**Kick-off: ratchet load binder for lashing chain**

Hauliers who carry plant and steel on open lorries ask us for a ratchet load binder, to tighten lashing chain over a load. It is for lashing only, never for lifting. We plan on 50,000 a year, at a middle price: buyers compare prices, but they send back anything that bends.

What it has to do:

- Take 8 mm and 10 mm chain to EN 818-2 at both ends, gripped at any link, without tools.
- Lashing capacity 24 kN. It must take a proof load of 48 kN without lasting deformation.
- At least 150 mm of take-up, run through by hand in no more than 25 turns when the chain is slack. It must not come apart in the driver's hands at full extension.
- 12 kN of pretension for no more than 250 N at the grip.
- Gain on the chain with the handle swinging through only 30 degrees, since there is often a stanchion in the way.
- Hold its tension when the handle is let go, and come slack gradually under the driver's control.
- Survive a 500 N pull on the handle in either direction, wherever the binder stands in its travel.
- Closed, no more than 620 mm between the chain's seats. The handle reaches no more than 450 mm from the binder's axis. Mass up to 6 kg.

EN 12195-3 also limits the pretension from a 500 N hand pull to half the lashing capacity. Aim for it. If it cannot be had together with the rest, say so plainly.

The binder lives outdoors in rain, mud and road salt, and gets thrown into a box.

We have forging, pressing, turning, milling, welding and painting in house. Our regular suppliers do castings, mouldings, sheet metal, wire goods, heat treatment, plating and standard parts.

## Design

**What a pull on the handle does to the chain**

The binder must pull hard, hold by itself and let go slowly. A screw whose lead angle is below its friction angle does all three, so I start with the thread.

One screw with a swivel at the other end is the simplest layout. With a 4 mm pitch it needs 150 / 4 = 37.5 turns, and the limit is 25. An 8 mm lead would halve that, but on a 20 mm pitch diameter the lead angle is then 7.3 degrees. Well-greased steel at a friction of 0.10 has a friction angle of about 5.9 degrees, so the load would unwind it. I therefore use two screws of opposite hand in one barrel, each Tr22 x 4, a special pitch for that diameter. The taut chain keeps both from turning, and each turn of the barrel takes up 8 mm. The lead angle is atan(4 / (π × 20)) = 3.6 degrees.

At a friction of 0.15 the friction angle on the 15 degree flanks is 8.8 degrees. For 12 kN the two threads together need 12 kN × 20 mm × tan(12.5°) = 53 N m, or 156 N with the hand 340 mm from the axis.

The same sum gives the real load case. A 500 N pull makes 170 N m and puts 38 kN in the chain, well over the lashing capacity. This settles the EN 12195-3 question. If 250 N is to give 12 kN, 500 N gives at least 24 kN through any plain lever and screw. Satisfying both takes something that slips, such as a clutch, and its slip would drift with mud and rust. I leave it out and size the load path for 38 kN.

**Room inside the barrel**

Something must stop the screws at full extension. I put a collar on each screw's inner tip, which meets the end of the thread it runs in. A barrel threaded directly in its own ends cannot have this: a 25 mm collar will not pass an 18 mm bore. So the barrel is a plain tube, and each end takes a separate flanged nut that is already on its screw, with the collar behind it.

The length follows. Each half holds 77 mm of travel, a 34 mm nut, the 15 mm tip and a 1 mm gap: 127 mm, so 254 mm over the flanges. Take-up is 154 mm in 19.25 turns.

The tube is cold-drawn S355, 35 x 4 mm, and its 27 mm bore leaves the collar 1 mm all round. The nuts are C45 and screw in on M30 x 1.5. That leaves 2.5 mm of wall, or 255 mm², which carries 149 MPa at 38 kN. Each nut's outer thread has the same hand as its inner one, so tensioning drives it home. On release the drag is the other way, so high-strength threadlocker and 150 N m of tightening hold it.

The eye screws are 42CrMo4, drop forged, then turned and threaded. One forging serves both hands. The shank's weakest section under the chain's pull is the 17 mm relief behind the thread: 227 mm², 167 MPa at 38 kN, plus about 87 MPa from 84 N m of twist. With the screw fully in, about 28 mm of thread still bears, at 27 MPa for 24 kN.

**Driving a thin tube both ways**

The ratchet wheel must pass 170 N m into a 4 mm wall. A keyway would cut most of that wall away, and welding would spoil a hardened wheel. I give the wheel an eight-sided bore, narrowest in the middle, and expand the tube into it from inside. The flats carry the torque and the waist holds the wheel endwise. The swelling spreads past the wheel: the tube is about 36.1 mm across where the handle's rings begin. The rings are therefore bored 36.5 mm, or the handle would drag the barrel back on its return stroke.

Sixteen teeth give 22.5 degrees a click. One pawl with two tips serves both directions and, in the middle, neither. Two separate pawls would need a second pivot and detent. The line from the engaged tip to the pivot passes 21 mm from the barrel's axis, so the pawl carries 170 N m / 21 mm = 8.1 kN as a strut. A 12 mm ball and a stainless spring in the handle press on the pawl's crown. They keep a tip in the teeth or hold both tips out. Thread friction holds the barrel on the return stroke, so no second pawl is needed there.

Wheel and pawl are investment cast in 42CrMo4 and hardened. The teeth, the waisted bore and the pawl's outline come out of the mould, and only the pawl's pivot is drilled.

The handle is drop forged in C45, quenched and tempered. Bolted plates would need no dies, but they put joints where the bending is greatest, and 50,000 a year pays for dies. The parting lies in the mid plane, with 6 degrees of draft and a 5 mm web between the flanges. A slot between the cheeks would be an undercut there, so the fork is forged solid and milled. At the root of the grip 500 N × 200 mm gives 100 N m, about 50 MPa.

The pawl turns on a cold-headed rivet with a shoulder. Only the far cheek is clamped, so closing the rivet cannot pinch the fork.

**Ends that follow the chain**

Each end has a forged eye, a welded link and a grab hook, so it can swing into line with the chain. The hook's 13 mm slot takes one chain link edgewise, and the next link stands across it and cannot pass. Links are 14 mm bar in 23MnB4, bent, closed through both eyes and flash butt welded. Hooks are drop-forged 42CrMo4.

**Putting it together**

1. Close and weld each link through a soft hook and a soft screw, then harden the three as one. The weld is never made on hardened steel.
2. Grease the screw, run on its nut and swage the collar onto the tip.
3. Put spring, ball and pawl into the handle, push the rivet through and roll its end over.
4. Hold the wheel in the fork, slide the tube through and expand it.
5. Drive each nut home with threadlocker, using its screw's shoulder.
6. Proof load to 48 kN, then paint the whole binder red with the screws run in.

Only the ball is bought as a finished standard part.

**Against the brief**

- Chain: to be tested. The 13 mm slot takes 8 and 10 mm links edgewise. But in 8 mm chain, with its 24 mm pitch, the links on either side stand only 24 − 2 × 8 = 8 mm apart, so they have to nest in the rounded edges of a 21 mm thick hook. That fit has to be laid out before the hook's dies are cut.
- 48 kN proof load: to be tested. The screw's relief sees 211 MPa and the barrel's threaded wall 188 MPa. The eyes, links and hooks also bend locally where they bear on one another, and the proof load has to settle that.
- Take-up: met, 154 mm against 150, in 19.25 turns against 25.
- Not coming apart: a collar stops each screw with its nut fully engaged. If one end takes the whole 170 N m, its collar sees about 44 kN, and with a greased thread at 0.10 it sees 170 N m / (10 mm × tan(9.6°) + 0.10 × 11 mm) = 61 kN. In a single 4 mm groove I estimate that it would shear at 64 kN, which is too close, and the screw's lip would press on the soft collar at 61 kN / 94 mm² = 650 MPa. The collar therefore fills two such grooves, and is soft enough to share the load between them. It then shears at about 128 kN, and the lips press on it at 61 kN / 188 mm² = 324 MPa. The screw's 13 mm core in the grooves sees 61 kN / 133 mm² = 460 MPa, which hardened 42CrMo4 bears. The nut's face overlaps the collar by 153 mm², but the open end of its thread takes about 35 mm² of that, so it presses at 61 kN / 118 mm² = 517 MPa. That is likely to dent both, as C10C yields near 300 MPa and C45 at little more. The nut therefore needs quenched and tempered 42CrMo4, and the collar a hardened ring let into its end. The stop is then to be tested.
- 12 kN for 250 N: met by calculation, 156 N at 340 mm. A dry or rusty thread needs more: 250 N is enough up to a friction of 0.27, and a salt test has to show that the threads stay below that.
- Gain in 30 degrees: met, 22.5 degrees plus about 3 of play.
- Holding and gradual release: met by the lead angle, 3.6 degrees against a greased thread's 5.9; holding under road vibration is to be tested.
- 500 N on the handle: the tension is allowed for at 38 kN, but a well-greased thread at 0.10 gives 50 kN, just over the proof load. Eyes, links and hooks have to be worked out for it. Pulled against the outward stop, the handle also tries to unscrew a nut with up to 170 N m. That is more than its tightening, so the threadlocker's share must be calculated. Against the inward stop, a greased screw sees 170 N m / (10 mm × tan(9.6°) + 0.10 × 11.75 mm) = 59 kN. Its shoulder then presses on the nut at 59 kN / 111 mm² = 532 MPa, which also calls for the harder nut. A 10 mm rivet in the pawl would bend at up to about 340 MPa, and its C10C yields near 300 MPa even when cold drawn. The shank is therefore 12 mm and the tail 10 mm, with an 18 mm boss on the pawl. That gives 340 × (10 / 12)³ = 197 MPa in the shank. The tail carries half the pawl's force at the middle of the 6.5 mm cheek, so it sees 4.05 kN × 3.25 mm / 98 mm³ = 134 MPa at the shoulder. All four are to be tested.
- Closed length: missed, 631 mm against 620. The link's 60 mm inside length leaves 31 mm between the two eyes' bars for free swing. Each link must lose 10 mm before release: 631 − 2 × 10 = 611 mm, which allows for the tolerances of forgings and welds and still leaves 21 mm between the bars. How both eyes are threaded on and kept clear of the weld while so short a link is closed has still to be worked out, so the model keeps the 60 mm links.
- Handle reach: met, 390 mm against 450.
- Mass: met, about 5 kg against 6.
- EN 12195-3 pretension limit: missed, 38 kN against 12 kN at 500 N. The binder cannot be marked to that standard. Whether hauliers will take it unmarked is still open and has to be asked.
- Rain, mud, salt and rough handling: to be tested.
- Price: not costed; to be done before release.

A smaller weakness remains. Threads and wheel are unsealed, so the screws need grease when they are run out. If salt still gets in, each nut's mouth needs a wiper.

Milling leaves sharp edges on the handle, and each nut's thread runs out in a thin sliver. Both can cut the driver's hands. A deburring cutter therefore breaks the handle's milled edges by 0.5 mm, and the thin ends of each nut's thread are cut away after threading. The model shows both parts as they are before these two finishing steps.

design.py (build123d, millimetres) builds the pieces and their assembly, and ends with product, the parts list, where each made piece names the folder of its shop programs. Its other words: bodies: what moves as one, the first standing still; joins: how the copies of a body hold; joints: a tree, each at 0 in the pose drawn; after: joints that move first; holds_by: the pair that keeps a setting, or hand, or load; stops: copies that meet at the end of a range; followers: pushed along until they touch; springs: their two ends; order: each copy with the way it comes from, and how far; show: about six seconds of the product at work; stands: false if it is held, hung or bolted down; set: formed after fitting; slack: loose by nature, but captive; along: threaded on before the wire is fixed; yearly: how many are made in a year; spec: the ratings, loads, sizes and flows of such a product; lead: screwed in along its way.

FILE: design.py
"""Ratchet load binder for 8 to 10 mm lashing chain, lashing capacity 24 kN."""
from functools import cache
from math import atan2, cos, degrees, hypot, pi, radians, sin, sqrt, tan

from build123d import *


DRAFT = 6  # forged walls
CAST_R = 0.8  # edges of wheel and pawl
ON_BASE = (Align.CENTER, Align.CENTER, Align.MIN)

# Thread Tr22 x 4 (ISO 2904 profile), right-hand in one end and left-hand in the other
THREAD_D, PITCH, FLANK = 22, 4, 15
PITCH_D, ROOT_D, NUT_BORE, NUT_D = 20, 17.5, 18, 22.5
BACKLASH = 0.2  # taken off the screw's ridge
TRAVEL = 77  # of each screw

# Barrel: seamless tube 35 x 4 to EN 10305-1, with a flanged nut screwed into each end
BARREL_L, BARREL_D, BARREL_WALL = 254, 35, 4  # the length is over both flanges
SEAT_D, SEAT_PITCH, SEAT_BORE = 30, 1.5, 28.4  # M30 x 1.5, of the same hand as the nut's screw, so that tensioning tightens it
SEAT_L, SEAT_RUN_OUT, SEAT_CHAMFER = 33, 3, 0.2
SWELL_L, SWELL_SLOPE = 30, 6  # the length that is expanded into the wheel runs out under the handle's rings

# Eye screws, measured from the tip
TIP_GAP = 1  # from the barrel's middle when closed
TIP_D, TIP_L, TIP_CHAMFER = 17, 15, 0.5  # plain end that carries the stop collar
GROOVE_D, GROOVE_L, GROOVES = 13, 4, 2  # in the plain end, each behind a land of full diameter
GROOVE_STEP = TIP_L / GROOVES
LAND_L = GROOVE_STEP - GROOVE_L
LANDS = [k * GROOVE_STEP for k in range(GROOVES)]
RELIEF_D, RELIEF_L = 17, 4.5  # round groove for the thread's run-out
SHOULDER = BARREL_L / 2 - TIP_GAP
PHASE = (SHOULDER - PITCH / 2) % PITCH  # the groove's last turn ends in the relief
NECK_D, NECK_L, NECK_BLEND = 25, 18, 6  # its shoulder stops on the nut
EYE_D, EYE_BAR = 55, 17
EYE_AT = SHOULDER + 37

# Stop collar, the pull-out guard: swaged onto the screw's tip until it fills the grooves
COLLAR_D, COLLAR_CHAMFER = 25, 0.3

# Nuts, measured from the face that stops the collar
NUT_L = SHOULDER - TIP_L - TRAVEL
NUT_EDGE_R, MOUTH_D = 1.5, 22
NUT_FLANGE = 3  # seats on the tube's end; paint fills the seam
NUT_CHAMFER, NUT_RELIEF_D, NUT_RELIEF_L = 1, 27.7, 3
TUBE_L = BARREL_L - 2 * NUT_FLANGE

# Handle, measured from the barrel's axis
HANDLE_L, HANDLE_ROOT_W, HANDLE_TIP_W = 390, 42, 15
RING_D, RING_BORE, RING_BLEND = 64, BARREL_D + 1.5, 15  # the bore clears the barrel's swell
HEAD_T, FLANGE_T, GRIP_T, WEB_T = 33, 37, 16, 5
FLANGE_RISE, NECK_TAPER, WEB_RAMP = (47, 56), (88, 140), (96, 117)  # from, to
PANEL_ROOT_W, PANEL_TIP_W = 28, 5  # at the parting
EDGE_R, PANEL_R, RAMP_R, PROFILE_R = 2.5, 1.5, 12, 25
SLOT_W, SLOT_ROOF = 20, 75
SLOT_R, GASH_D, GASH_AT = 6.5, 125, (17.5, 42)  # the roof's round corners run out square at both edges, on the slot cutter's circle
PIVOT_AT, RIVET_PLAY = 56, 0.2
HANG_AT, HANG_D = 364, 6
POCKET_D, POCKET_DEPTH = 12.3, 22  # for spring and ball, to the drill's shoulder

# Ratchet wheel
TEETH, WHEEL_T = 16, 14
TOOTH_APEX, GAP_APEX, TOOTH_R, GAP_R = 33.6, 25.3, 1.5, 3  # the vees, and the radii that round them
HUB_D, HUB_L = 46, SLOT_W - 0.6  # keeps the teeth clear of the cheeks
FLATS, FLATS_ACROSS, FLATS_R, FLATS_DRAFT = 8, BARREL_D + 0.5, 6, 4  # the bore: its flats drive the barrel, its waist holds it endwise

# Pawl, measured from its pivot
PAWL_SWING = 29  # each way from neutral
PAWL_TIP_R, PAWL_FACES = 2.8, (8, -30)  # the tip's outer and inner face, against the middle line
PAWL_OUTER, PAWL_INNER, PAWL_THROAT, PAWL_R = 16.5, 19, 1, 4
PAWL_CROWN, NEUTRAL_AT, CREST_R = 21, 22.8, 1  # slopes and middle seat for the ball
PAWL_HUB_D, BOSS_D, PAWL_HOLE = 22, 18, 12.4

# Shouldered rivet: the far cheek is clamped between its shoulder and its rolled tail, so the fork is not pinched
RIVET_HEAD_D, RIVET_HEAD_H = 16, 4  # the height is from the cheek
RIVET_RELIEF = 0.3  # under the head, so that only the shoulder seats
RIVET_D, TAIL_D = 12, 10
TAIL_HOLE, TAIL_SOLID = 7.5, 5  # the hollow end rolls over with too little force to swell the shank
TAIL_FLOOR = [(0, 1 - SLOT_W / 2 - TAIL_SOLID), (TAIL_HOLE / 2, -SLOT_W / 2 - TAIL_SOLID)]
ROLL_L, ROLL_D, ROLL_H = 4, 14, 1.4  # what stands out of the cheek, and the bead that it makes

# Detent: the ball's centre stays inside its pocket, so that the bore guides it
BALL_D = 12
SPRING_D, SPRING_WIRE, SPRING_COILS, SPRING_FREE = 11, 1.2, 5, 20.5

LINK_BAR, LINK_R, LINK_STRAIGHT = 14, 18, 38

# Grab hook, measured from the centre of the slot's round end
HOOK_SLOT = 13  # takes 8 and 10 mm chain to EN 818-2 edgewise
HOOK_EYE_D, HOOK_EYE_HOLE, HOOK_EYE_T, HOOK_EYE_AT = 46, 22, 12, 56
HOOK_LIP_R, HOOK_LIP_ANGLE = 5, 15  # round the eye's hole
HOOK_CORNER = [(0, 0), (0.05, 0.45), (0.4, 1), (0.9, 1)]  # control points of the section's corner, in half thicknesses
HOOK_SHANK = [(HOOK_EYE_D, HOOK_EYE_T), (44, 12), (38.5, 13), (28.5, 14.5), (25, 16.5), (25.5, 18.5), (26.5, 20), (27.5, 21)]  # width, thickness
HOOK_BOW = [(28, 21), (29, 21), (30, 21), (30, 21), (28, 20.5), (26, 19.5)]
HOOK_NOSE = [(0, 24, 18), (0, 21.5, 16.5), (0, 17.5, 14.5), (0.5, 13, 12), (1.5, 10, 10), (1.5, 10, 10)]  # flare of the mouth, width, thickness
HOOK_NOSE_L = 34
SADDLE = [(6, 8.5, 32, 21, 3), (20.5, 11, 14.5, 13, 1.5)]  # foot and crest: height, from, to, width, corner radius
SADDLE_R, HOLLOW_R, HOLLOW_DEPTH = 1, 16, 0.8

AXIS_Z, LEAN = 32, 52
RUN_OUT = 7
LEFT_HAND_TURN, RIGHT_HAND_TURN = 65, 123
LINK_POSES = [((156, -11, 20), (-178, 37, -83)), ((-163.5, -17, 32), (-165, 42, -53))]
HOOK_POSES = [((155, -45, 16), (-7, 27, 23)), ((-170, -45, 15.5), (0, 32, 10))]


def polar(r, angle):
    return Vector(r * cos(radians(angle)), r * sin(radians(angle)))


def slope(angle):
    return tan(radians(angle))


def both_sides(half):
    """An outline that is symmetric about X, from its upper half."""
    return [*half, *[(x, -y) for x, y in reversed(half) if y]]


def rims(part, d):
    return part.edges().filter_by(GeomType.CIRCLE).filter_by(lambda e: abs(2 * e.radius - d) < 0.01)


def in_between(rows):
    """The rows at thirds of their steps, on a smooth curve; the first and the last only steer it."""
    def blend(a, b, c, d, f):
        return b + f * (c - a + f * (2 * a - 5 * b + 4 * c - d + f * (3 * (b - c) + d - a))) / 2
    return [[blend(*column, k / 3) for column in zip(*rows[i:i + 4])] for i in range(len(rows) - 3) for k in range(3)] + [rows[-2]]


# Either tip of the pawl nests in the round floor of the gap that lies one pitch off the handle's middle line
CLICK = 360 / TEETH
GAP_FLANK = polar(TOOTH_APEX, CLICK / 2) - polar(GAP_APEX, 0)
GAP_CENTRE = polar(GAP_APEX + GAP_R * GAP_FLANK.length / GAP_FLANK.Y, CLICK)
PAWL_TIP = (GAP_CENTRE - Vector(PIVOT_AT, 0)).rotate(Axis.Z, -PAWL_SWING)
PAWL_APEX = PAWL_TIP - polar(PAWL_TIP_R / sin(radians(PAWL_FACES[0] - PAWL_FACES[1]) / 2), sum(PAWL_FACES) / 2)
PAWL_SHOULDER = PAWL_APEX + polar(PAWL_OUTER, PAWL_FACES[0])
PAWL_BACK = degrees(atan2(PAWL_CROWN - PAWL_SHOULDER.X, PAWL_SHOULDER.Y))  # the way that its back faces
BALL_AT = PIVOT_AT + (PAWL_CROWN * cos(radians(PAWL_BACK)) + BALL_D / 2) / cos(radians(PAWL_BACK - PAWL_SWING))
SPRING_AT = BALL_AT + sqrt((BALL_D / 2) ** 2 - (SPRING_D / 2 - SPRING_WIRE) ** 2)  # the ball nests in its end coil
SPRING_L = SLOT_ROOF + POCKET_DEPTH - SPRING_AT

# The hook's seat and saddles lie on the line of the pull
HOOK_SEAT = Pos(-(HOOK_SLOT + HOOK_EYE_D) / 2, -HOOK_EYE_AT)
LOAD_LINE = HOOK_SEAT * Rot(0, 0, degrees(atan2(HOOK_SEAT.position.Y, HOOK_SEAT.position.X)))

# Each screw and its nut in the barrel's frame: the left-hand one lies toward +Z
HANDS = {"left": -1, "right": 1}
TIP_AT = TIP_GAP + RUN_OUT
ENDS = {"left": Rot(0, 0, LEFT_HAND_TURN) * Pos(0, 0, TIP_AT), "right": Rot(0, 0, RIGHT_HAND_TURN) * Rot(180, 0, 0) * Pos(0, 0, TIP_AT)}
NUTS = {hand: ENDS[hand] * Pos(0, 0, SHOULDER - RUN_OUT - NUT_L) * Rot(0, 0, -sense * RUN_OUT / PITCH * 360) for hand, sense in HANDS.items()}


def thread_turn(floor_d, open_d, width, hand):
    """One turn of a trapezoidal groove that is so wide at the pitch diameter."""
    half = [(d / 2, width / 2 + way * abs(d - PITCH_D) / 2 * slope(FLANK)) for d, way in ((floor_d, -1), (open_d, 1))]
    with BuildPart() as groove:
        with BuildLine():
            Helix(PITCH, PITCH, PITCH_D / 2, lefthand=hand == "left")
        with BuildSketch(Plane.XZ):
            Polygon(*both_sides(half), align=None)
        sweep(is_frenet=True)
    return groove.part


def wheel_bore(inset=0, length=HUB_L):
    """An octagon that widens from the middle toward both faces."""
    with BuildPart() as bore:
        with BuildSketch() as waist:
            RegularPolygon(FLATS_ACROSS / 2 - inset, FLATS, major_radius=False)
            fillet(waist.vertices(), FLATS_R - inset)
        extrude(amount=length / 2, taper=-FLATS_DRAFT)
        mirror(about=Plane.XY)
    return bore.part


def barrel_swell(inset):
    """The tube's outer or inner face, where it is expanded into the wheel."""
    with BuildPart() as swell:
        with BuildSketch(Plane.XZ):
            r = BARREL_D / 2 - inset
            Polygon(*both_sides([(0, SWELL_L / 2), (r, SWELL_L / 2), (r + SWELL_L / 2 * slope(SWELL_SLOPE), 0)]), align=None)
        revolve(axis=Axis.Z)
        add(wheel_bore(inset, SWELL_L), mode=Mode.INTERSECT)
    return swell.part


def make_barrel(expanded=True):
    end, seat, bore = TUBE_L / 2, SEAT_D / 2, BARREL_D / 2 - BARREL_WALL
    floor = end - SEAT_L - SEAT_RUN_OUT
    wall = [(BARREL_D / 2, end), (seat + SEAT_CHAMFER, end), (seat, end - SEAT_CHAMFER), (seat, end - SEAT_L), (SEAT_BORE / 2, end - SEAT_L),
            (SEAT_BORE / 2, floor), (bore, floor - (SEAT_BORE / 2 - bore))]
    with BuildPart() as barrel:
        with BuildSketch(Plane.XZ):
            Polygon(*both_sides(wall), align=None)
        revolve(axis=Axis.Z)
        if expanded:
            add(barrel_swell(0))
            add(barrel_swell(BARREL_WALL), mode=Mode.SUBTRACT)
    return barrel.part


def make_nut(hand):
    bore, seat, under = NUT_BORE / 2, SEAT_D / 2, NUT_L - NUT_FLANGE
    with BuildPart() as nut:
        with BuildSketch(Plane.XZ) as wall:
            Polygon((bore, NUT_CHAMFER), (bore + NUT_CHAMFER, 0), (seat - NUT_CHAMFER, 0), (seat, NUT_CHAMFER), (seat, under - NUT_RELIEF_L),
                    (NUT_RELIEF_D / 2, under - NUT_RELIEF_L), (NUT_RELIEF_D / 2, under), (BARREL_D / 2, under), (BARREL_D / 2, NUT_L),
                    (MOUTH_D / 2, NUT_L), (bore, NUT_L - MOUTH_D / 2 + bore), align=None)
            fillet(wall.vertices().group_by(Axis.X)[-1].sort_by(Axis.Y)[-1], NUT_EDGE_R)
        revolve(axis=Axis.Z)
        groove = thread_turn(NUT_D, NUT_BORE - 1, PITCH / 2, hand)
        for k in range(-1, int(NUT_L / PITCH) + 2):
            add(Pos(0, 0, NUT_L - k * PITCH) * groove, mode=Mode.SUBTRACT)
    return nut.part


def make_collar():
    with BuildPart() as collar:
        Cylinder(COLLAR_D / 2, TIP_L, align=ON_BASE)
        chamfer(rims(collar, COLLAR_D), COLLAR_CHAMFER)
        Hole(GROOVE_D / 2)
        with Locations(*[(0, 0, z) for z in LANDS]):
            Cylinder(TIP_D / 2, LAND_L, align=ON_BASE, mode=Mode.SUBTRACT)
    return collar.part


@cache
def screw_head():
    """The forged eye and its neck."""
    with BuildPart() as head:
        with BuildSketch(Plane.XZ) as neck:
            with Locations((0, SHOULDER)):
                Rectangle(NECK_D / 2, NECK_L, align=Align.MIN)
            fillet(neck.vertices().group_by(Axis.X)[-1].sort_by(Axis.Y)[-1], NECK_D / 2 - 2)
        revolve(axis=Axis.Z)
        with Locations((0, 0, EYE_AT)):
            Torus((EYE_D - EYE_BAR) / 2, EYE_BAR / 2, rotation=(90, 0, 90))
        fillet(head.edges().filter_by(GeomType.BSPLINE), NECK_BLEND)
    return head.part


def make_eye_screw(hand):
    tip, neck, crest, floor, relief = TIP_D / 2, GROOVE_D / 2, THREAD_D / 2, RELIEF_D / 2, SHOULDER - RELIEF_L
    with BuildPart() as screw:
        with BuildSketch(Plane.XZ):
            with BuildLine():
                Polyline((floor + RELIEF_L / 2, SHOULDER), (0, SHOULDER), (0, 0), (tip - TIP_CHAMFER, 0), (tip, TIP_CHAMFER),
                         *[(r, z + up) for z in LANDS for r, up in ((tip, LAND_L), (neck, LAND_L), (neck, GROOVE_STEP), (tip, GROOVE_STEP))],
                         (crest, TIP_L + crest - tip), (crest, relief), (floor + RELIEF_L / 2, relief))
                TangentArc((floor + RELIEF_L / 2, relief), (floor + RELIEF_L / 2, SHOULDER), tangent=(-1, 0))
            make_face()
        revolve(axis=Axis.Z)
        groove = thread_turn(ROOT_D, THREAD_D + 1, PITCH / 2 + BACKLASH, hand)
        for k in range(int((TIP_L - PHASE) / PITCH), int((SHOULDER - PHASE) / PITCH)):
            add(Pos(0, 0, PHASE + k * PITCH) * groove, mode=Mode.SUBTRACT)
        add(screw_head())
    return screw.part


def lever_outline(root_w, tip_w):
    """A tapered bar with a round end."""
    root, tip, centre = root_w / 2, tip_w / 2, HANDLE_L - HANDLE_TIP_W / 2
    with BuildSketch() as bar:
        with BuildLine():
            side = Line((0, -root), (centre, -tip))
            TangentArc(side @ 1, (centre, tip), tangent=side % 1)
            Polyline((centre, tip), (0, root), side @ 0)
        make_face()
    return bar.sketch


@cache
def handle_forging():
    """The handle with its fork still solid."""
    steps = [(-RING_D, HEAD_T), *zip(FLANGE_RISE, (HEAD_T, FLANGE_T)), *zip(NECK_TAPER, (FLANGE_T, GRIP_T)), (HANDLE_L + 1, GRIP_T)]
    floor = [(RING_D / 2, HEAD_T), *zip(WEB_RAMP, (HEAD_T, WEB_T)), (HANDLE_L, WEB_T)]
    with BuildPart() as panel:
        extrude(lever_outline(PANEL_ROOT_W, PANEL_TIP_W), FLANGE_T, dir=(0, 0, 1), taper=-DRAFT)
        with BuildSketch(Plane.XZ) as room:
            Polygon(*[(x, t / 2) for x, t in floor], (HANDLE_L, FLANGE_T), (RING_D / 2, FLANGE_T), align=None)
            fillet(room.vertices().filter_by_position(Axis.X, *WEB_RAMP), RAMP_R)
        extrude(amount=RING_D, both=True, mode=Mode.INTERSECT)
        fillet(panel.faces().filter_by(lambda f: f.normal_at().Z < -0.5).edges().filter_by(lambda e: abs(e.center().Y) > 0.1 or e.center().X > HANG_AT), PANEL_R)
    with BuildPart() as handle:
        with BuildSketch() as plan:
            add(lever_outline(HANDLE_ROOT_W, HANDLE_TIP_W))
            Circle(RING_D / 2)
            fillet(plan.vertices().filter_by_position(Axis.X, 1, RING_D / 2 - 1), RING_BLEND)
        extrude(amount=FLANGE_T / 2 + 1, taper=DRAFT)
        with BuildSketch(Plane.XZ) as side:
            Polygon(*both_sides([(x, t / 2) for x, t in steps]), align=None)
            fillet(side.vertices().filter_by_position(Axis.X, 0, HANDLE_L), PROFILE_R)
        extrude(amount=RING_D, both=True, mode=Mode.INTERSECT)
        fillet(handle.faces().filter_by(lambda f: f.normal_at().Z > 0.5).edges().filter_by(lambda e: abs(e.center().Y) > 0.1 or not 0 < e.center().X < HANG_AT), EDGE_R)
        add(panel, mode=Mode.SUBTRACT)
        mirror(about=Plane.XY)
    return handle.part


def make_handle():
    with BuildPart() as handle:
        add(handle_forging())
        with BuildSketch(Plane.XZ):
            with Locations((SLOT_ROOF, 0)):
                RectangleRounded(SLOT_ROOF + RING_D, SLOT_W, SLOT_R, align=(Align.MAX, Align.CENTER))
        extrude(amount=RING_D, both=True, mode=Mode.SUBTRACT)
        with Locations(*both_sides([GASH_AT])):
            Cylinder(GASH_D / 2, SLOT_W, mode=Mode.SUBTRACT)
        for x, d in ((0, RING_BORE), (PIVOT_AT, TAIL_D + RIVET_PLAY), (HANG_AT, HANG_D)):
            with Locations((x, 0)):
                Hole(d / 2)
        with Locations((PIVOT_AT, 0, HEAD_T / 2)):
            Hole((RIVET_D + RIVET_PLAY) / 2, HEAD_T / 2)
        with Locations(Plane.YZ.offset(SLOT_ROOF - SLOT_R)):
            Cylinder(POCKET_D / 2, SLOT_R + POCKET_DEPTH, align=ON_BASE, mode=Mode.SUBTRACT)
    return handle.part


def make_wheel():
    with BuildPart() as wheel:
        with BuildSketch() as teeth:
            Polygon(*[polar(TOOTH_APEX if k % 2 else GAP_APEX, k * CLICK / 2) for k in range(2 * TEETH)], align=None)
            fillet(teeth.vertices().filter_by(lambda v: hypot(v.X, v.Y) > TOOTH_APEX - 0.01), TOOTH_R)
            fillet(teeth.vertices().filter_by(lambda v: hypot(v.X, v.Y) < GAP_APEX + 0.01), GAP_R)
        extrude(amount=WHEEL_T / 2, both=True)
        fillet(wheel.faces().filter_by(Axis.Z).edges(), CAST_R)
        Cylinder(HUB_D / 2, HUB_L)
        fillet(rims(wheel, HUB_D).filter_by_position(Axis.Z, -WHEEL_T / 2, WHEEL_T / 2), 2 * CAST_R)
        add(wheel_bore(), mode=Mode.SUBTRACT)
    return wheel.part


def make_pawl(hole=PAWL_HOLE):
    knee = PAWL_APEX + polar(PAWL_INNER, PAWL_FACES[1])
    half = [(PAWL_CROWN, 0), *[(p.X, p.Y) for p in (PAWL_SHOULDER, PAWL_APEX, knee)], (-PAWL_THROAT, 0)]
    with BuildPart() as pawl:
        with BuildSketch() as arms:
            Polygon(*both_sides(half), align=None)
            fillet(arms.vertices().group_by(Axis.X)[0], PAWL_TIP_R)
            for p in (PAWL_SHOULDER, knee):
                fillet(arms.vertices().filter_by(lambda v: hypot(v.X - p.X, abs(v.Y) - p.Y) < 0.01), PAWL_R)
            Circle(PAWL_HUB_D / 2)
            fillet(arms.vertices().filter_by(lambda v: abs(hypot(v.X, v.Y) - PAWL_HUB_D / 2) < 0.01), PAWL_R)
            with Locations((NEUTRAL_AT, 0)):
                Circle(BALL_D / 2, mode=Mode.SUBTRACT)
            fillet(arms.vertices().group_by(Axis.X)[-1], CREST_R)
        extrude(amount=WHEEL_T / 2, both=True)
        fillet(pawl.faces().filter_by(Axis.Z).edges(), CAST_R)
        Cylinder(BOSS_D / 2, HUB_L)
        fillet(rims(pawl, BOSS_D).filter_by_position(Axis.Z, -WHEEL_T / 2, WHEEL_T / 2), CAST_R)
        if hole:
            Hole(hole / 2)
    return pawl.part


def make_rivet(rolled=True):
    face, hole = HEAD_T / 2, TAIL_HOLE / 2
    bead = [(hole, -face - ROLL_H), (ROLL_D / 2, -face - ROLL_H), (ROLL_D / 2, -face), (TAIL_D / 2, -face)]
    tail = bead if rolled else [(hole, -face - ROLL_L), (TAIL_D / 2, -face - ROLL_L)]
    with BuildPart() as rivet:
        with BuildSketch(Plane.XZ) as half:
            with BuildLine():
                Polyline((0, face + RIVET_HEAD_H), *TAIL_FLOOR, *tail, (TAIL_D / 2, -SLOT_W / 2), (RIVET_D / 2, -SLOT_W / 2),
                         (RIVET_D / 2, face + RIVET_RELIEF), (RIVET_HEAD_D / 2, face + RIVET_RELIEF))
                TangentArc((0, face + RIVET_HEAD_H), (RIVET_HEAD_D / 2, face + RIVET_RELIEF), tangent=(1, 0))
            make_face()
            if rolled:
                fillet(half.vertices().group_by(Axis.Y)[0], ROLL_H - 0.1)
        revolve(axis=Axis.Z)
    return rivet.part


def make_ball():
    with BuildPart() as ball:
        Sphere(BALL_D / 2)
    return ball.part

def make_spring():
    with BuildPart() as spring:
        with BuildSketch():
            Circle(SPRING_D / 2)
            Circle(SPRING_D / 2 - SPRING_WIRE, mode=Mode.SUBTRACT)
        extrude(amount=SPRING_L)
    return spring.part


def make_link():
    """Closed and flash butt welded in the middle of one straight; the weld is trimmed flush."""
    with BuildPart() as link:
        with BuildSketch(mode=Mode.PRIVATE) as oval:
            SlotCenterToCenter(LINK_STRAIGHT, 2 * LINK_R)
        with BuildSketch(Plane.YZ):
            with Locations((LINK_R, 0)):
                Circle(LINK_BAR / 2)
        sweep(path=oval.wire())
    return link.part


def hook_section(width, thick):
    """Across the hook's bar from its inner edge: drafted both ways from the parting, with round corners and flat faces."""
    corner = [(x * thick / 2, y * thick / 2) for x, y in HOOK_CORNER]
    with BuildSketch() as section:
        with BuildLine():
            BSpline([*corner, *[(width - x, y) for x, y in reversed(corner)]], knots=[0, 0, 0, 0, 1, 2, 3, 4, 5, 5, 5, 5], degree=3)
            mirror(about=Plane.XZ)
        make_face()
    return section.face()

def hook_saddle():
    """The wedge beside the seat, on which the chain's next link rests."""
    with BuildPart() as saddle:
        for z, start, end, width, radius in SADDLE:
            with BuildSketch(Plane.XY.offset(z)):
                with Locations(((start + end) / 2, 0)):
                    RectangleRounded(end - start, width, radius)
        loft()
        fillet(saddle.edges().group_by(Axis.Z)[-1], SADDLE_R)
        ramp = saddle.faces().filter_by(lambda f: abs(f.center().Y) < 0.1).sort_by(Axis.X)[-1]
        with Locations(Plane(ramp.center(), x_dir=(0, 1, 0), z_dir=ramp.normal_at()).offset(HOLLOW_R - HOLLOW_DEPTH)):
            Cylinder(HOLLOW_R, HOOK_EYE_D, rotation=(90, 0, 0), mode=Mode.SUBTRACT)
    return saddle.part


def hook_bar(along, angle, flare, width, thick):
    """The bar's section at a place round the slot."""
    return HOOK_SEAT * Rot(0, 0, -angle) * Pos(HOOK_SLOT / 2 + flare, along) * Rot(90, 0, 0) * hook_section(width, thick)


def make_hook():
    """The origin is the eye's centre."""
    hole = HOOK_EYE_HOLE / 2
    rows = [(HOOK_EYE_AT * (1 - k / (len(HOOK_SHANK) - 1)), 0, 0, *HOOK_SHANK[abs(k)]) for k in range(-1, len(HOOK_SHANK))]
    rows += [(0, 180 * k / len(HOOK_BOW), 0, *row) for k, row in enumerate(HOOK_BOW, 1)]
    rows += [(-HOOK_NOSE_L * k / (len(HOOK_NOSE) - 1), 180, *row) for k, row in enumerate(HOOK_NOSE, 1)]
    rows = in_between(rows)
    with BuildPart() as hook:
        loft([hook_bar(*row) for row in rows])
        for row in (rows[0], rows[-1]):  # round ends of eye and nose
            end = hook_bar(*row)
            revolve(end.split(Plane.YZ.offset(end.center().X)), Axis(end.center(), (0, 0, 1)), 180)
        with BuildSketch(Plane.XZ) as eye:
            lip = Vector(hole + HOOK_EYE_T / 2 * slope(DRAFT), HOOK_EYE_T / 2 - 1)
            rim = lip + polar(HOOK_EYE_D, HOOK_LIP_ANGLE)
            Polygon(*both_sides([(hole, 0), (lip.X, lip.Y), (rim.X, rim.Y), (0, rim.Y)]), align=None)
            fillet(eye.vertices().filter_by_position(Axis.X, lip.X - 0.1, lip.X + 0.1), HOOK_LIP_R)
        revolve(axis=Axis.Z, mode=Mode.SUBTRACT)
        with Locations(LOAD_LINE, LOAD_LINE * Rot(180, 0, 0)):
            add(hook_saddle())
    return hook.part


BARREL = Plane((0, 0, AXIS_Z), x_dir=(0, 1, 0), z_dir=(1, 0, 0)).location
HANDLE = BARREL * Rot(0, 0, LEAN)
SCREWS = {hand: BARREL * place for hand, place in ENDS.items()}
LINKS = [Location(*pose) for pose in LINK_POSES]
HOOKS = [Location(*pose) for pose in HOOK_POSES]

if __name__ == "__main__":
    collar, link, hook = make_collar(), make_link(), make_hook()
    assembly = Compound(children=[
        HANDLE * make_barrel(),  # Barrel-1
        HANDLE * make_wheel(),  # Ratchet wheel-1
        HANDLE * make_handle(),  # Handle-1
        HANDLE * Pos(PIVOT_AT, 0) * Rot(0, 0, -PAWL_SWING) * make_pawl(),  # Pawl-1
        HANDLE * Pos(PIVOT_AT, 0) * make_rivet(),  # Rivet-1
        HANDLE * Pos(BALL_AT, 0) * make_ball(),  # Detent ball-1
        HANDLE * Pos(SPRING_AT, 0) * Rot(0, 90, 0) * make_spring(),  # Detent spring-1
        SCREWS["left"] * make_eye_screw("left"),  # Left-hand screw-1
        SCREWS["right"] * make_eye_screw("right"),  # Right-hand screw-1
        BARREL * NUTS["left"] * make_nut("left"),  # Left-hand nut-1
        BARREL * NUTS["right"] * make_nut("right"),  # Right-hand nut-1
        *[place * collar for place in SCREWS.values()],  # Stop collar
        *[place * link for place in LINKS],  # Link
        *[place * hook for place in HOOKS],  # Grab hook
    ])


def at(place, x=0, y=0, z=0):
    return list((place * Pos(x, y, z)).position)


def way(place, x=0, y=0, z=0):
    return list((place * Pos(x, y, z)).position - place.position)


def show(spin=11 * 360, strokes=3, clicks=3, lift=12.5):
    steps = [({"pawl": PAWL_SWING}, 0.3), ({"barrel": spin, "screw": spin, "handle": -spin}, 1.8), ({"pawl": 0}, 0.3)]
    for k in range(1, strokes * clicks + 1):
        turn = spin - k * CLICK
        steps += [({"handle": -turn - CLICK / 3, "pawl": lift}, 0.12), ({"handle": -turn}, 0.06), ({"pawl": 0}, 0.05)]
        if k % clicks == 0:
            steps.append(({"barrel": turn, "screw": turn}, 0.7))
    return [{"move": move, "seconds": seconds} for move, seconds in steps]


RED = "#c4161c paint"
HAND_FORCE, GRIP_AT, FRICTION = 500, 340, 0.15  # newtons on the handle, where the hand takes it, and friction in the threads
# The hardest pull on the handle gives more than the lashing capacity, so the load path is sized for that pull: 38 kN
TENSION = round(HAND_FORCE * GRIP_AT / (PITCH_D * tan(atan2(PITCH, pi * PITCH_D) + atan2(FRICTION, cos(radians(FLANK))))), -3)
TURNS = [-RUN_OUT / PITCH * 360, (TRAVEL - RUN_OUT) / PITCH * 360]
NUT_SEAT = {"male": True, "d": SEAT_D, "pitch": SEAT_PITCH, "from": [0, 0, 0], "to": [0, 0, NUT_L - NUT_FLANGE - NUT_RELIEF_L]}
TUBE_SEATS = [{**NUT_SEAT, "male": False, "from": [0, 0, end * TUBE_L / 2], "to": [0, 0, end * (TUBE_L / 2 - SEAT_L)]} for end in (1, -1)]
CENTRE, ALONG = at(BARREL), way(HANDLE, x=1)

product = {
    "name": "Ratchet load binder",
    "yearly": 50000,
    "pieces": {  # the binder is painted whole after assembly, screws run in; each piece lists its own coat
        "Barrel": {"folder": "barrel", "material": "structural steel S355", "finish": RED, "set": True, "threads": TUBE_SEATS},
        "Ratchet wheel": {"folder": "wheel", "material": "alloy steel 42CrMo4", "finish": RED},
        "Handle": {"folder": "handle", "material": "steel C45", "finish": RED},
        "Pawl": {"folder": "pawl", "material": "alloy steel 42CrMo4", "finish": RED},
        "Rivet": {"folder": "rivet", "material": "cold-heading steel C10C", "finish": RED, "set": True},
        "Detent ball": {"bought": f"BALL {BALL_D}"},
        "Detent spring": {"folder": "spring", "material": "stainless steel 304", "finish": "stainless steel"},
        "Left-hand screw": {"folder": "left_screw", "material": "alloy steel 42CrMo4", "finish": RED},
        "Right-hand screw": {"folder": "right_screw", "material": "alloy steel 42CrMo4", "finish": RED},
        "Left-hand nut": {"folder": "left_nut", "material": "steel C45", "finish": RED, "threads": [NUT_SEAT]},
        "Right-hand nut": {"folder": "right_nut", "material": "steel C45", "finish": RED, "threads": [NUT_SEAT]},
        "Stop collar": {"folder": "collar", "material": "cold-heading steel C10C", "finish": "zinc steel", "set": True},
        "Link": {"folder": "link", "material": "bolt steel 23MnB4", "finish": RED},
        "Grab hook": {"folder": "hook", "material": "alloy steel 42CrMo4", "finish": RED},
    },
    "bodies": {
        "right-hand screw": ["Right-hand screw-1", "Stop collar-2"],
        "barrel": ["Barrel-1", "Ratchet wheel-1", "Left-hand nut-1", "Right-hand nut-1"],
        "left-hand screw": ["Left-hand screw-1", "Stop collar-1"],
        "handle": ["Handle-1", "Rivet-1", "Detent spring-1"],
        "pawl": ["Pawl-1"],
        "ball": ["Detent ball-1"],
        "link 1": ["Link-1"], "link 2": ["Link-2"],
        "hook 1": ["Grab hook-1"], "hook 2": ["Grab hook-2"],
    },
    "joins": [
        ["Barrel-1", "Ratchet wheel-1", "stake"],  # expanded from inside
        ["Left-hand nut-1", "Barrel-1", "glue"],  # high-strength threadlocker; the thread carries the pull
        ["Right-hand nut-1", "Barrel-1", "glue"],
        ["Rivet-1", "Handle-1", "stake"],
        ["Stop collar-1", "Left-hand screw-1", "crimp"],
        ["Stop collar-2", "Right-hand screw-1", "crimp"],
    ],
    "joints": [
        {"name": "barrel", "type": "screw", "on": "right-hand screw", "moves": "barrel", "at": CENTRE, "axis": [1, 0, 0], "pitch": PITCH, "range": TURNS},
        {"name": "screw", "type": "screw", "on": "barrel", "moves": "left-hand screw", "at": CENTRE, "axis": [-1, 0, 0], "pitch": -PITCH, "range": TURNS},
        {"name": "handle", "type": "hinge", "on": "barrel", "moves": "handle", "at": CENTRE, "axis": [1, 0, 0],
         "after": {"pawl": PAWL_SWING}, "holds_by": ["Pawl-1", "Ratchet wheel-1"]},
        {"name": "pawl", "type": "hinge", "on": "handle", "moves": "pawl", "at": at(HANDLE, PIVOT_AT), "axis": [1, 0, 0], "range": [0, 2 * PAWL_SWING],
         "holds_by": ["Detent ball-1", "Pawl-1"]},
        {"name": "ball", "type": "slide", "on": "handle", "moves": "ball", "at": at(HANDLE, BALL_AT), "axis": ALONG, "range": [0, 3]},
        *[{"name": f"link {k}", "type": "ball", "on": f"{hand}-hand screw", "moves": f"link {k}", "at": at(place, z=EYE_AT), "axis": [1, 0, 0], "slack": True}
          for k, (hand, place) in enumerate(SCREWS.items(), 1)],
        *[{"name": f"hook {k}", "type": "ball", "on": f"link {k}", "moves": f"hook {k}", "at": at(place), "axis": way(place, z=1), "slack": True}
          for k, place in enumerate(HOOKS, 1)],
    ],
    "stops": [
        {"joint": "barrel", "at": TURNS[0], "between": ["Right-hand nut-1", "Right-hand screw-1"]},
        {"joint": "screw", "at": TURNS[0], "between": ["Left-hand screw-1", "Left-hand nut-1"]},
        {"joint": "barrel", "at": TURNS[1], "between": ["Right-hand nut-1", "Stop collar-2"]},
        {"joint": "screw", "at": TURNS[1], "between": ["Stop collar-1", "Left-hand nut-1"]},
        *[{"joint": "pawl", "at": end, "between": ["Pawl-1", "Ratchet wheel-1"]} for end in (0, 2 * PAWL_SWING)],
    ],
    "followers": [{"joint": "ball", "between": ["Detent ball-1", "Pawl-1"], "toward": -1}],
    "springs": [{"copy": "Detent spring-1", "from": ["ball", at(HANDLE, SPRING_AT)], "to": ["handle", at(HANDLE, SLOT_ROOF + POCKET_DEPTH)]}],
    "order": [
        {"put": ["Handle-1"]},
        {"put": ["Detent spring-1"], "from": way(HANDLE, x=-1), "travel": 140},
        {"put": ["Detent ball-1"], "from": way(HANDLE, x=-1), "travel": 120},
        {"put": ["Pawl-1"], "from": way(HANDLE, x=-1), "travel": 120},
        {"put": ["Rivet-1"], "from": [1, 0, 0], "travel": 50},
        {"put": ["Ratchet wheel-1"], "from": way(HANDLE, x=-1), "travel": 70},
        # the plain tube slides through rings and wheel; a wedge mandrel then expands it from inside into the wheel's flats
        {"put": ["Barrel-1"], "from": [1, 0, 0], "travel": 150},
        # each link takes its two eyes while it is open, and is then closed and butt welded; drawn closed
        # link, hook and screw are then hardened as one; the screw is greased, the nut run on, and the collar swaged on behind it
        *[{"group": f"end {k}", "steps": [
            {"put": [f"Link-{k}"]},
            {"put": [f"Grab hook-{k}"], "along": f"Link-{k}"},
            {"put": [f"{hand.title()}-hand screw-1"], "along": f"Link-{k}"},
            {"put": [f"{hand.title()}-hand nut-1"], "from": way(place, z=-1), "travel": SHOULDER, "lead": HANDS[hand] * PITCH, "at": CENTRE},
            {"put": [f"Stop collar-{k}"], "from": way(place, z=-1), "travel": 2 * TIP_L}]}
          for k, (hand, place) in enumerate(SCREWS.items(), 1)],
        # each nut takes threadlocker, and is driven home to 150 N m by its screw's shoulder; the binder is then proof loaded to 48 kN
        *[{"put": [f"@end {k}"], "from": way(place, z=1), "travel": SHOULDER} for k, place in enumerate(SCREWS.values(), 1)],
    ],
    "show": show(),
    "spec": {
        "grams": 5100,
        "loads": [
            {"on": "Left-hand screw-1", "newtons": TENSION, "way": [1, 0, 0], "at": at(SCREWS["left"], z=EYE_AT + EYE_D / 2 - EYE_BAR)},
            {"on": "Grab hook-1", "newtons": TENSION, "way": way(HOOKS[0] * LOAD_LINE, x=1), "at": at(HOOKS[0] * LOAD_LINE, HOOK_SLOT / 2)},
            {"joint": "handle", "newtons": HAND_FORCE},
            {"on": "Handle-1", "newtons": HAND_FORCE, "way": way(HANDLE, y=-1), "at": at(HANDLE, GRIP_AT)},
        ],
    },
    "stands": False,
}
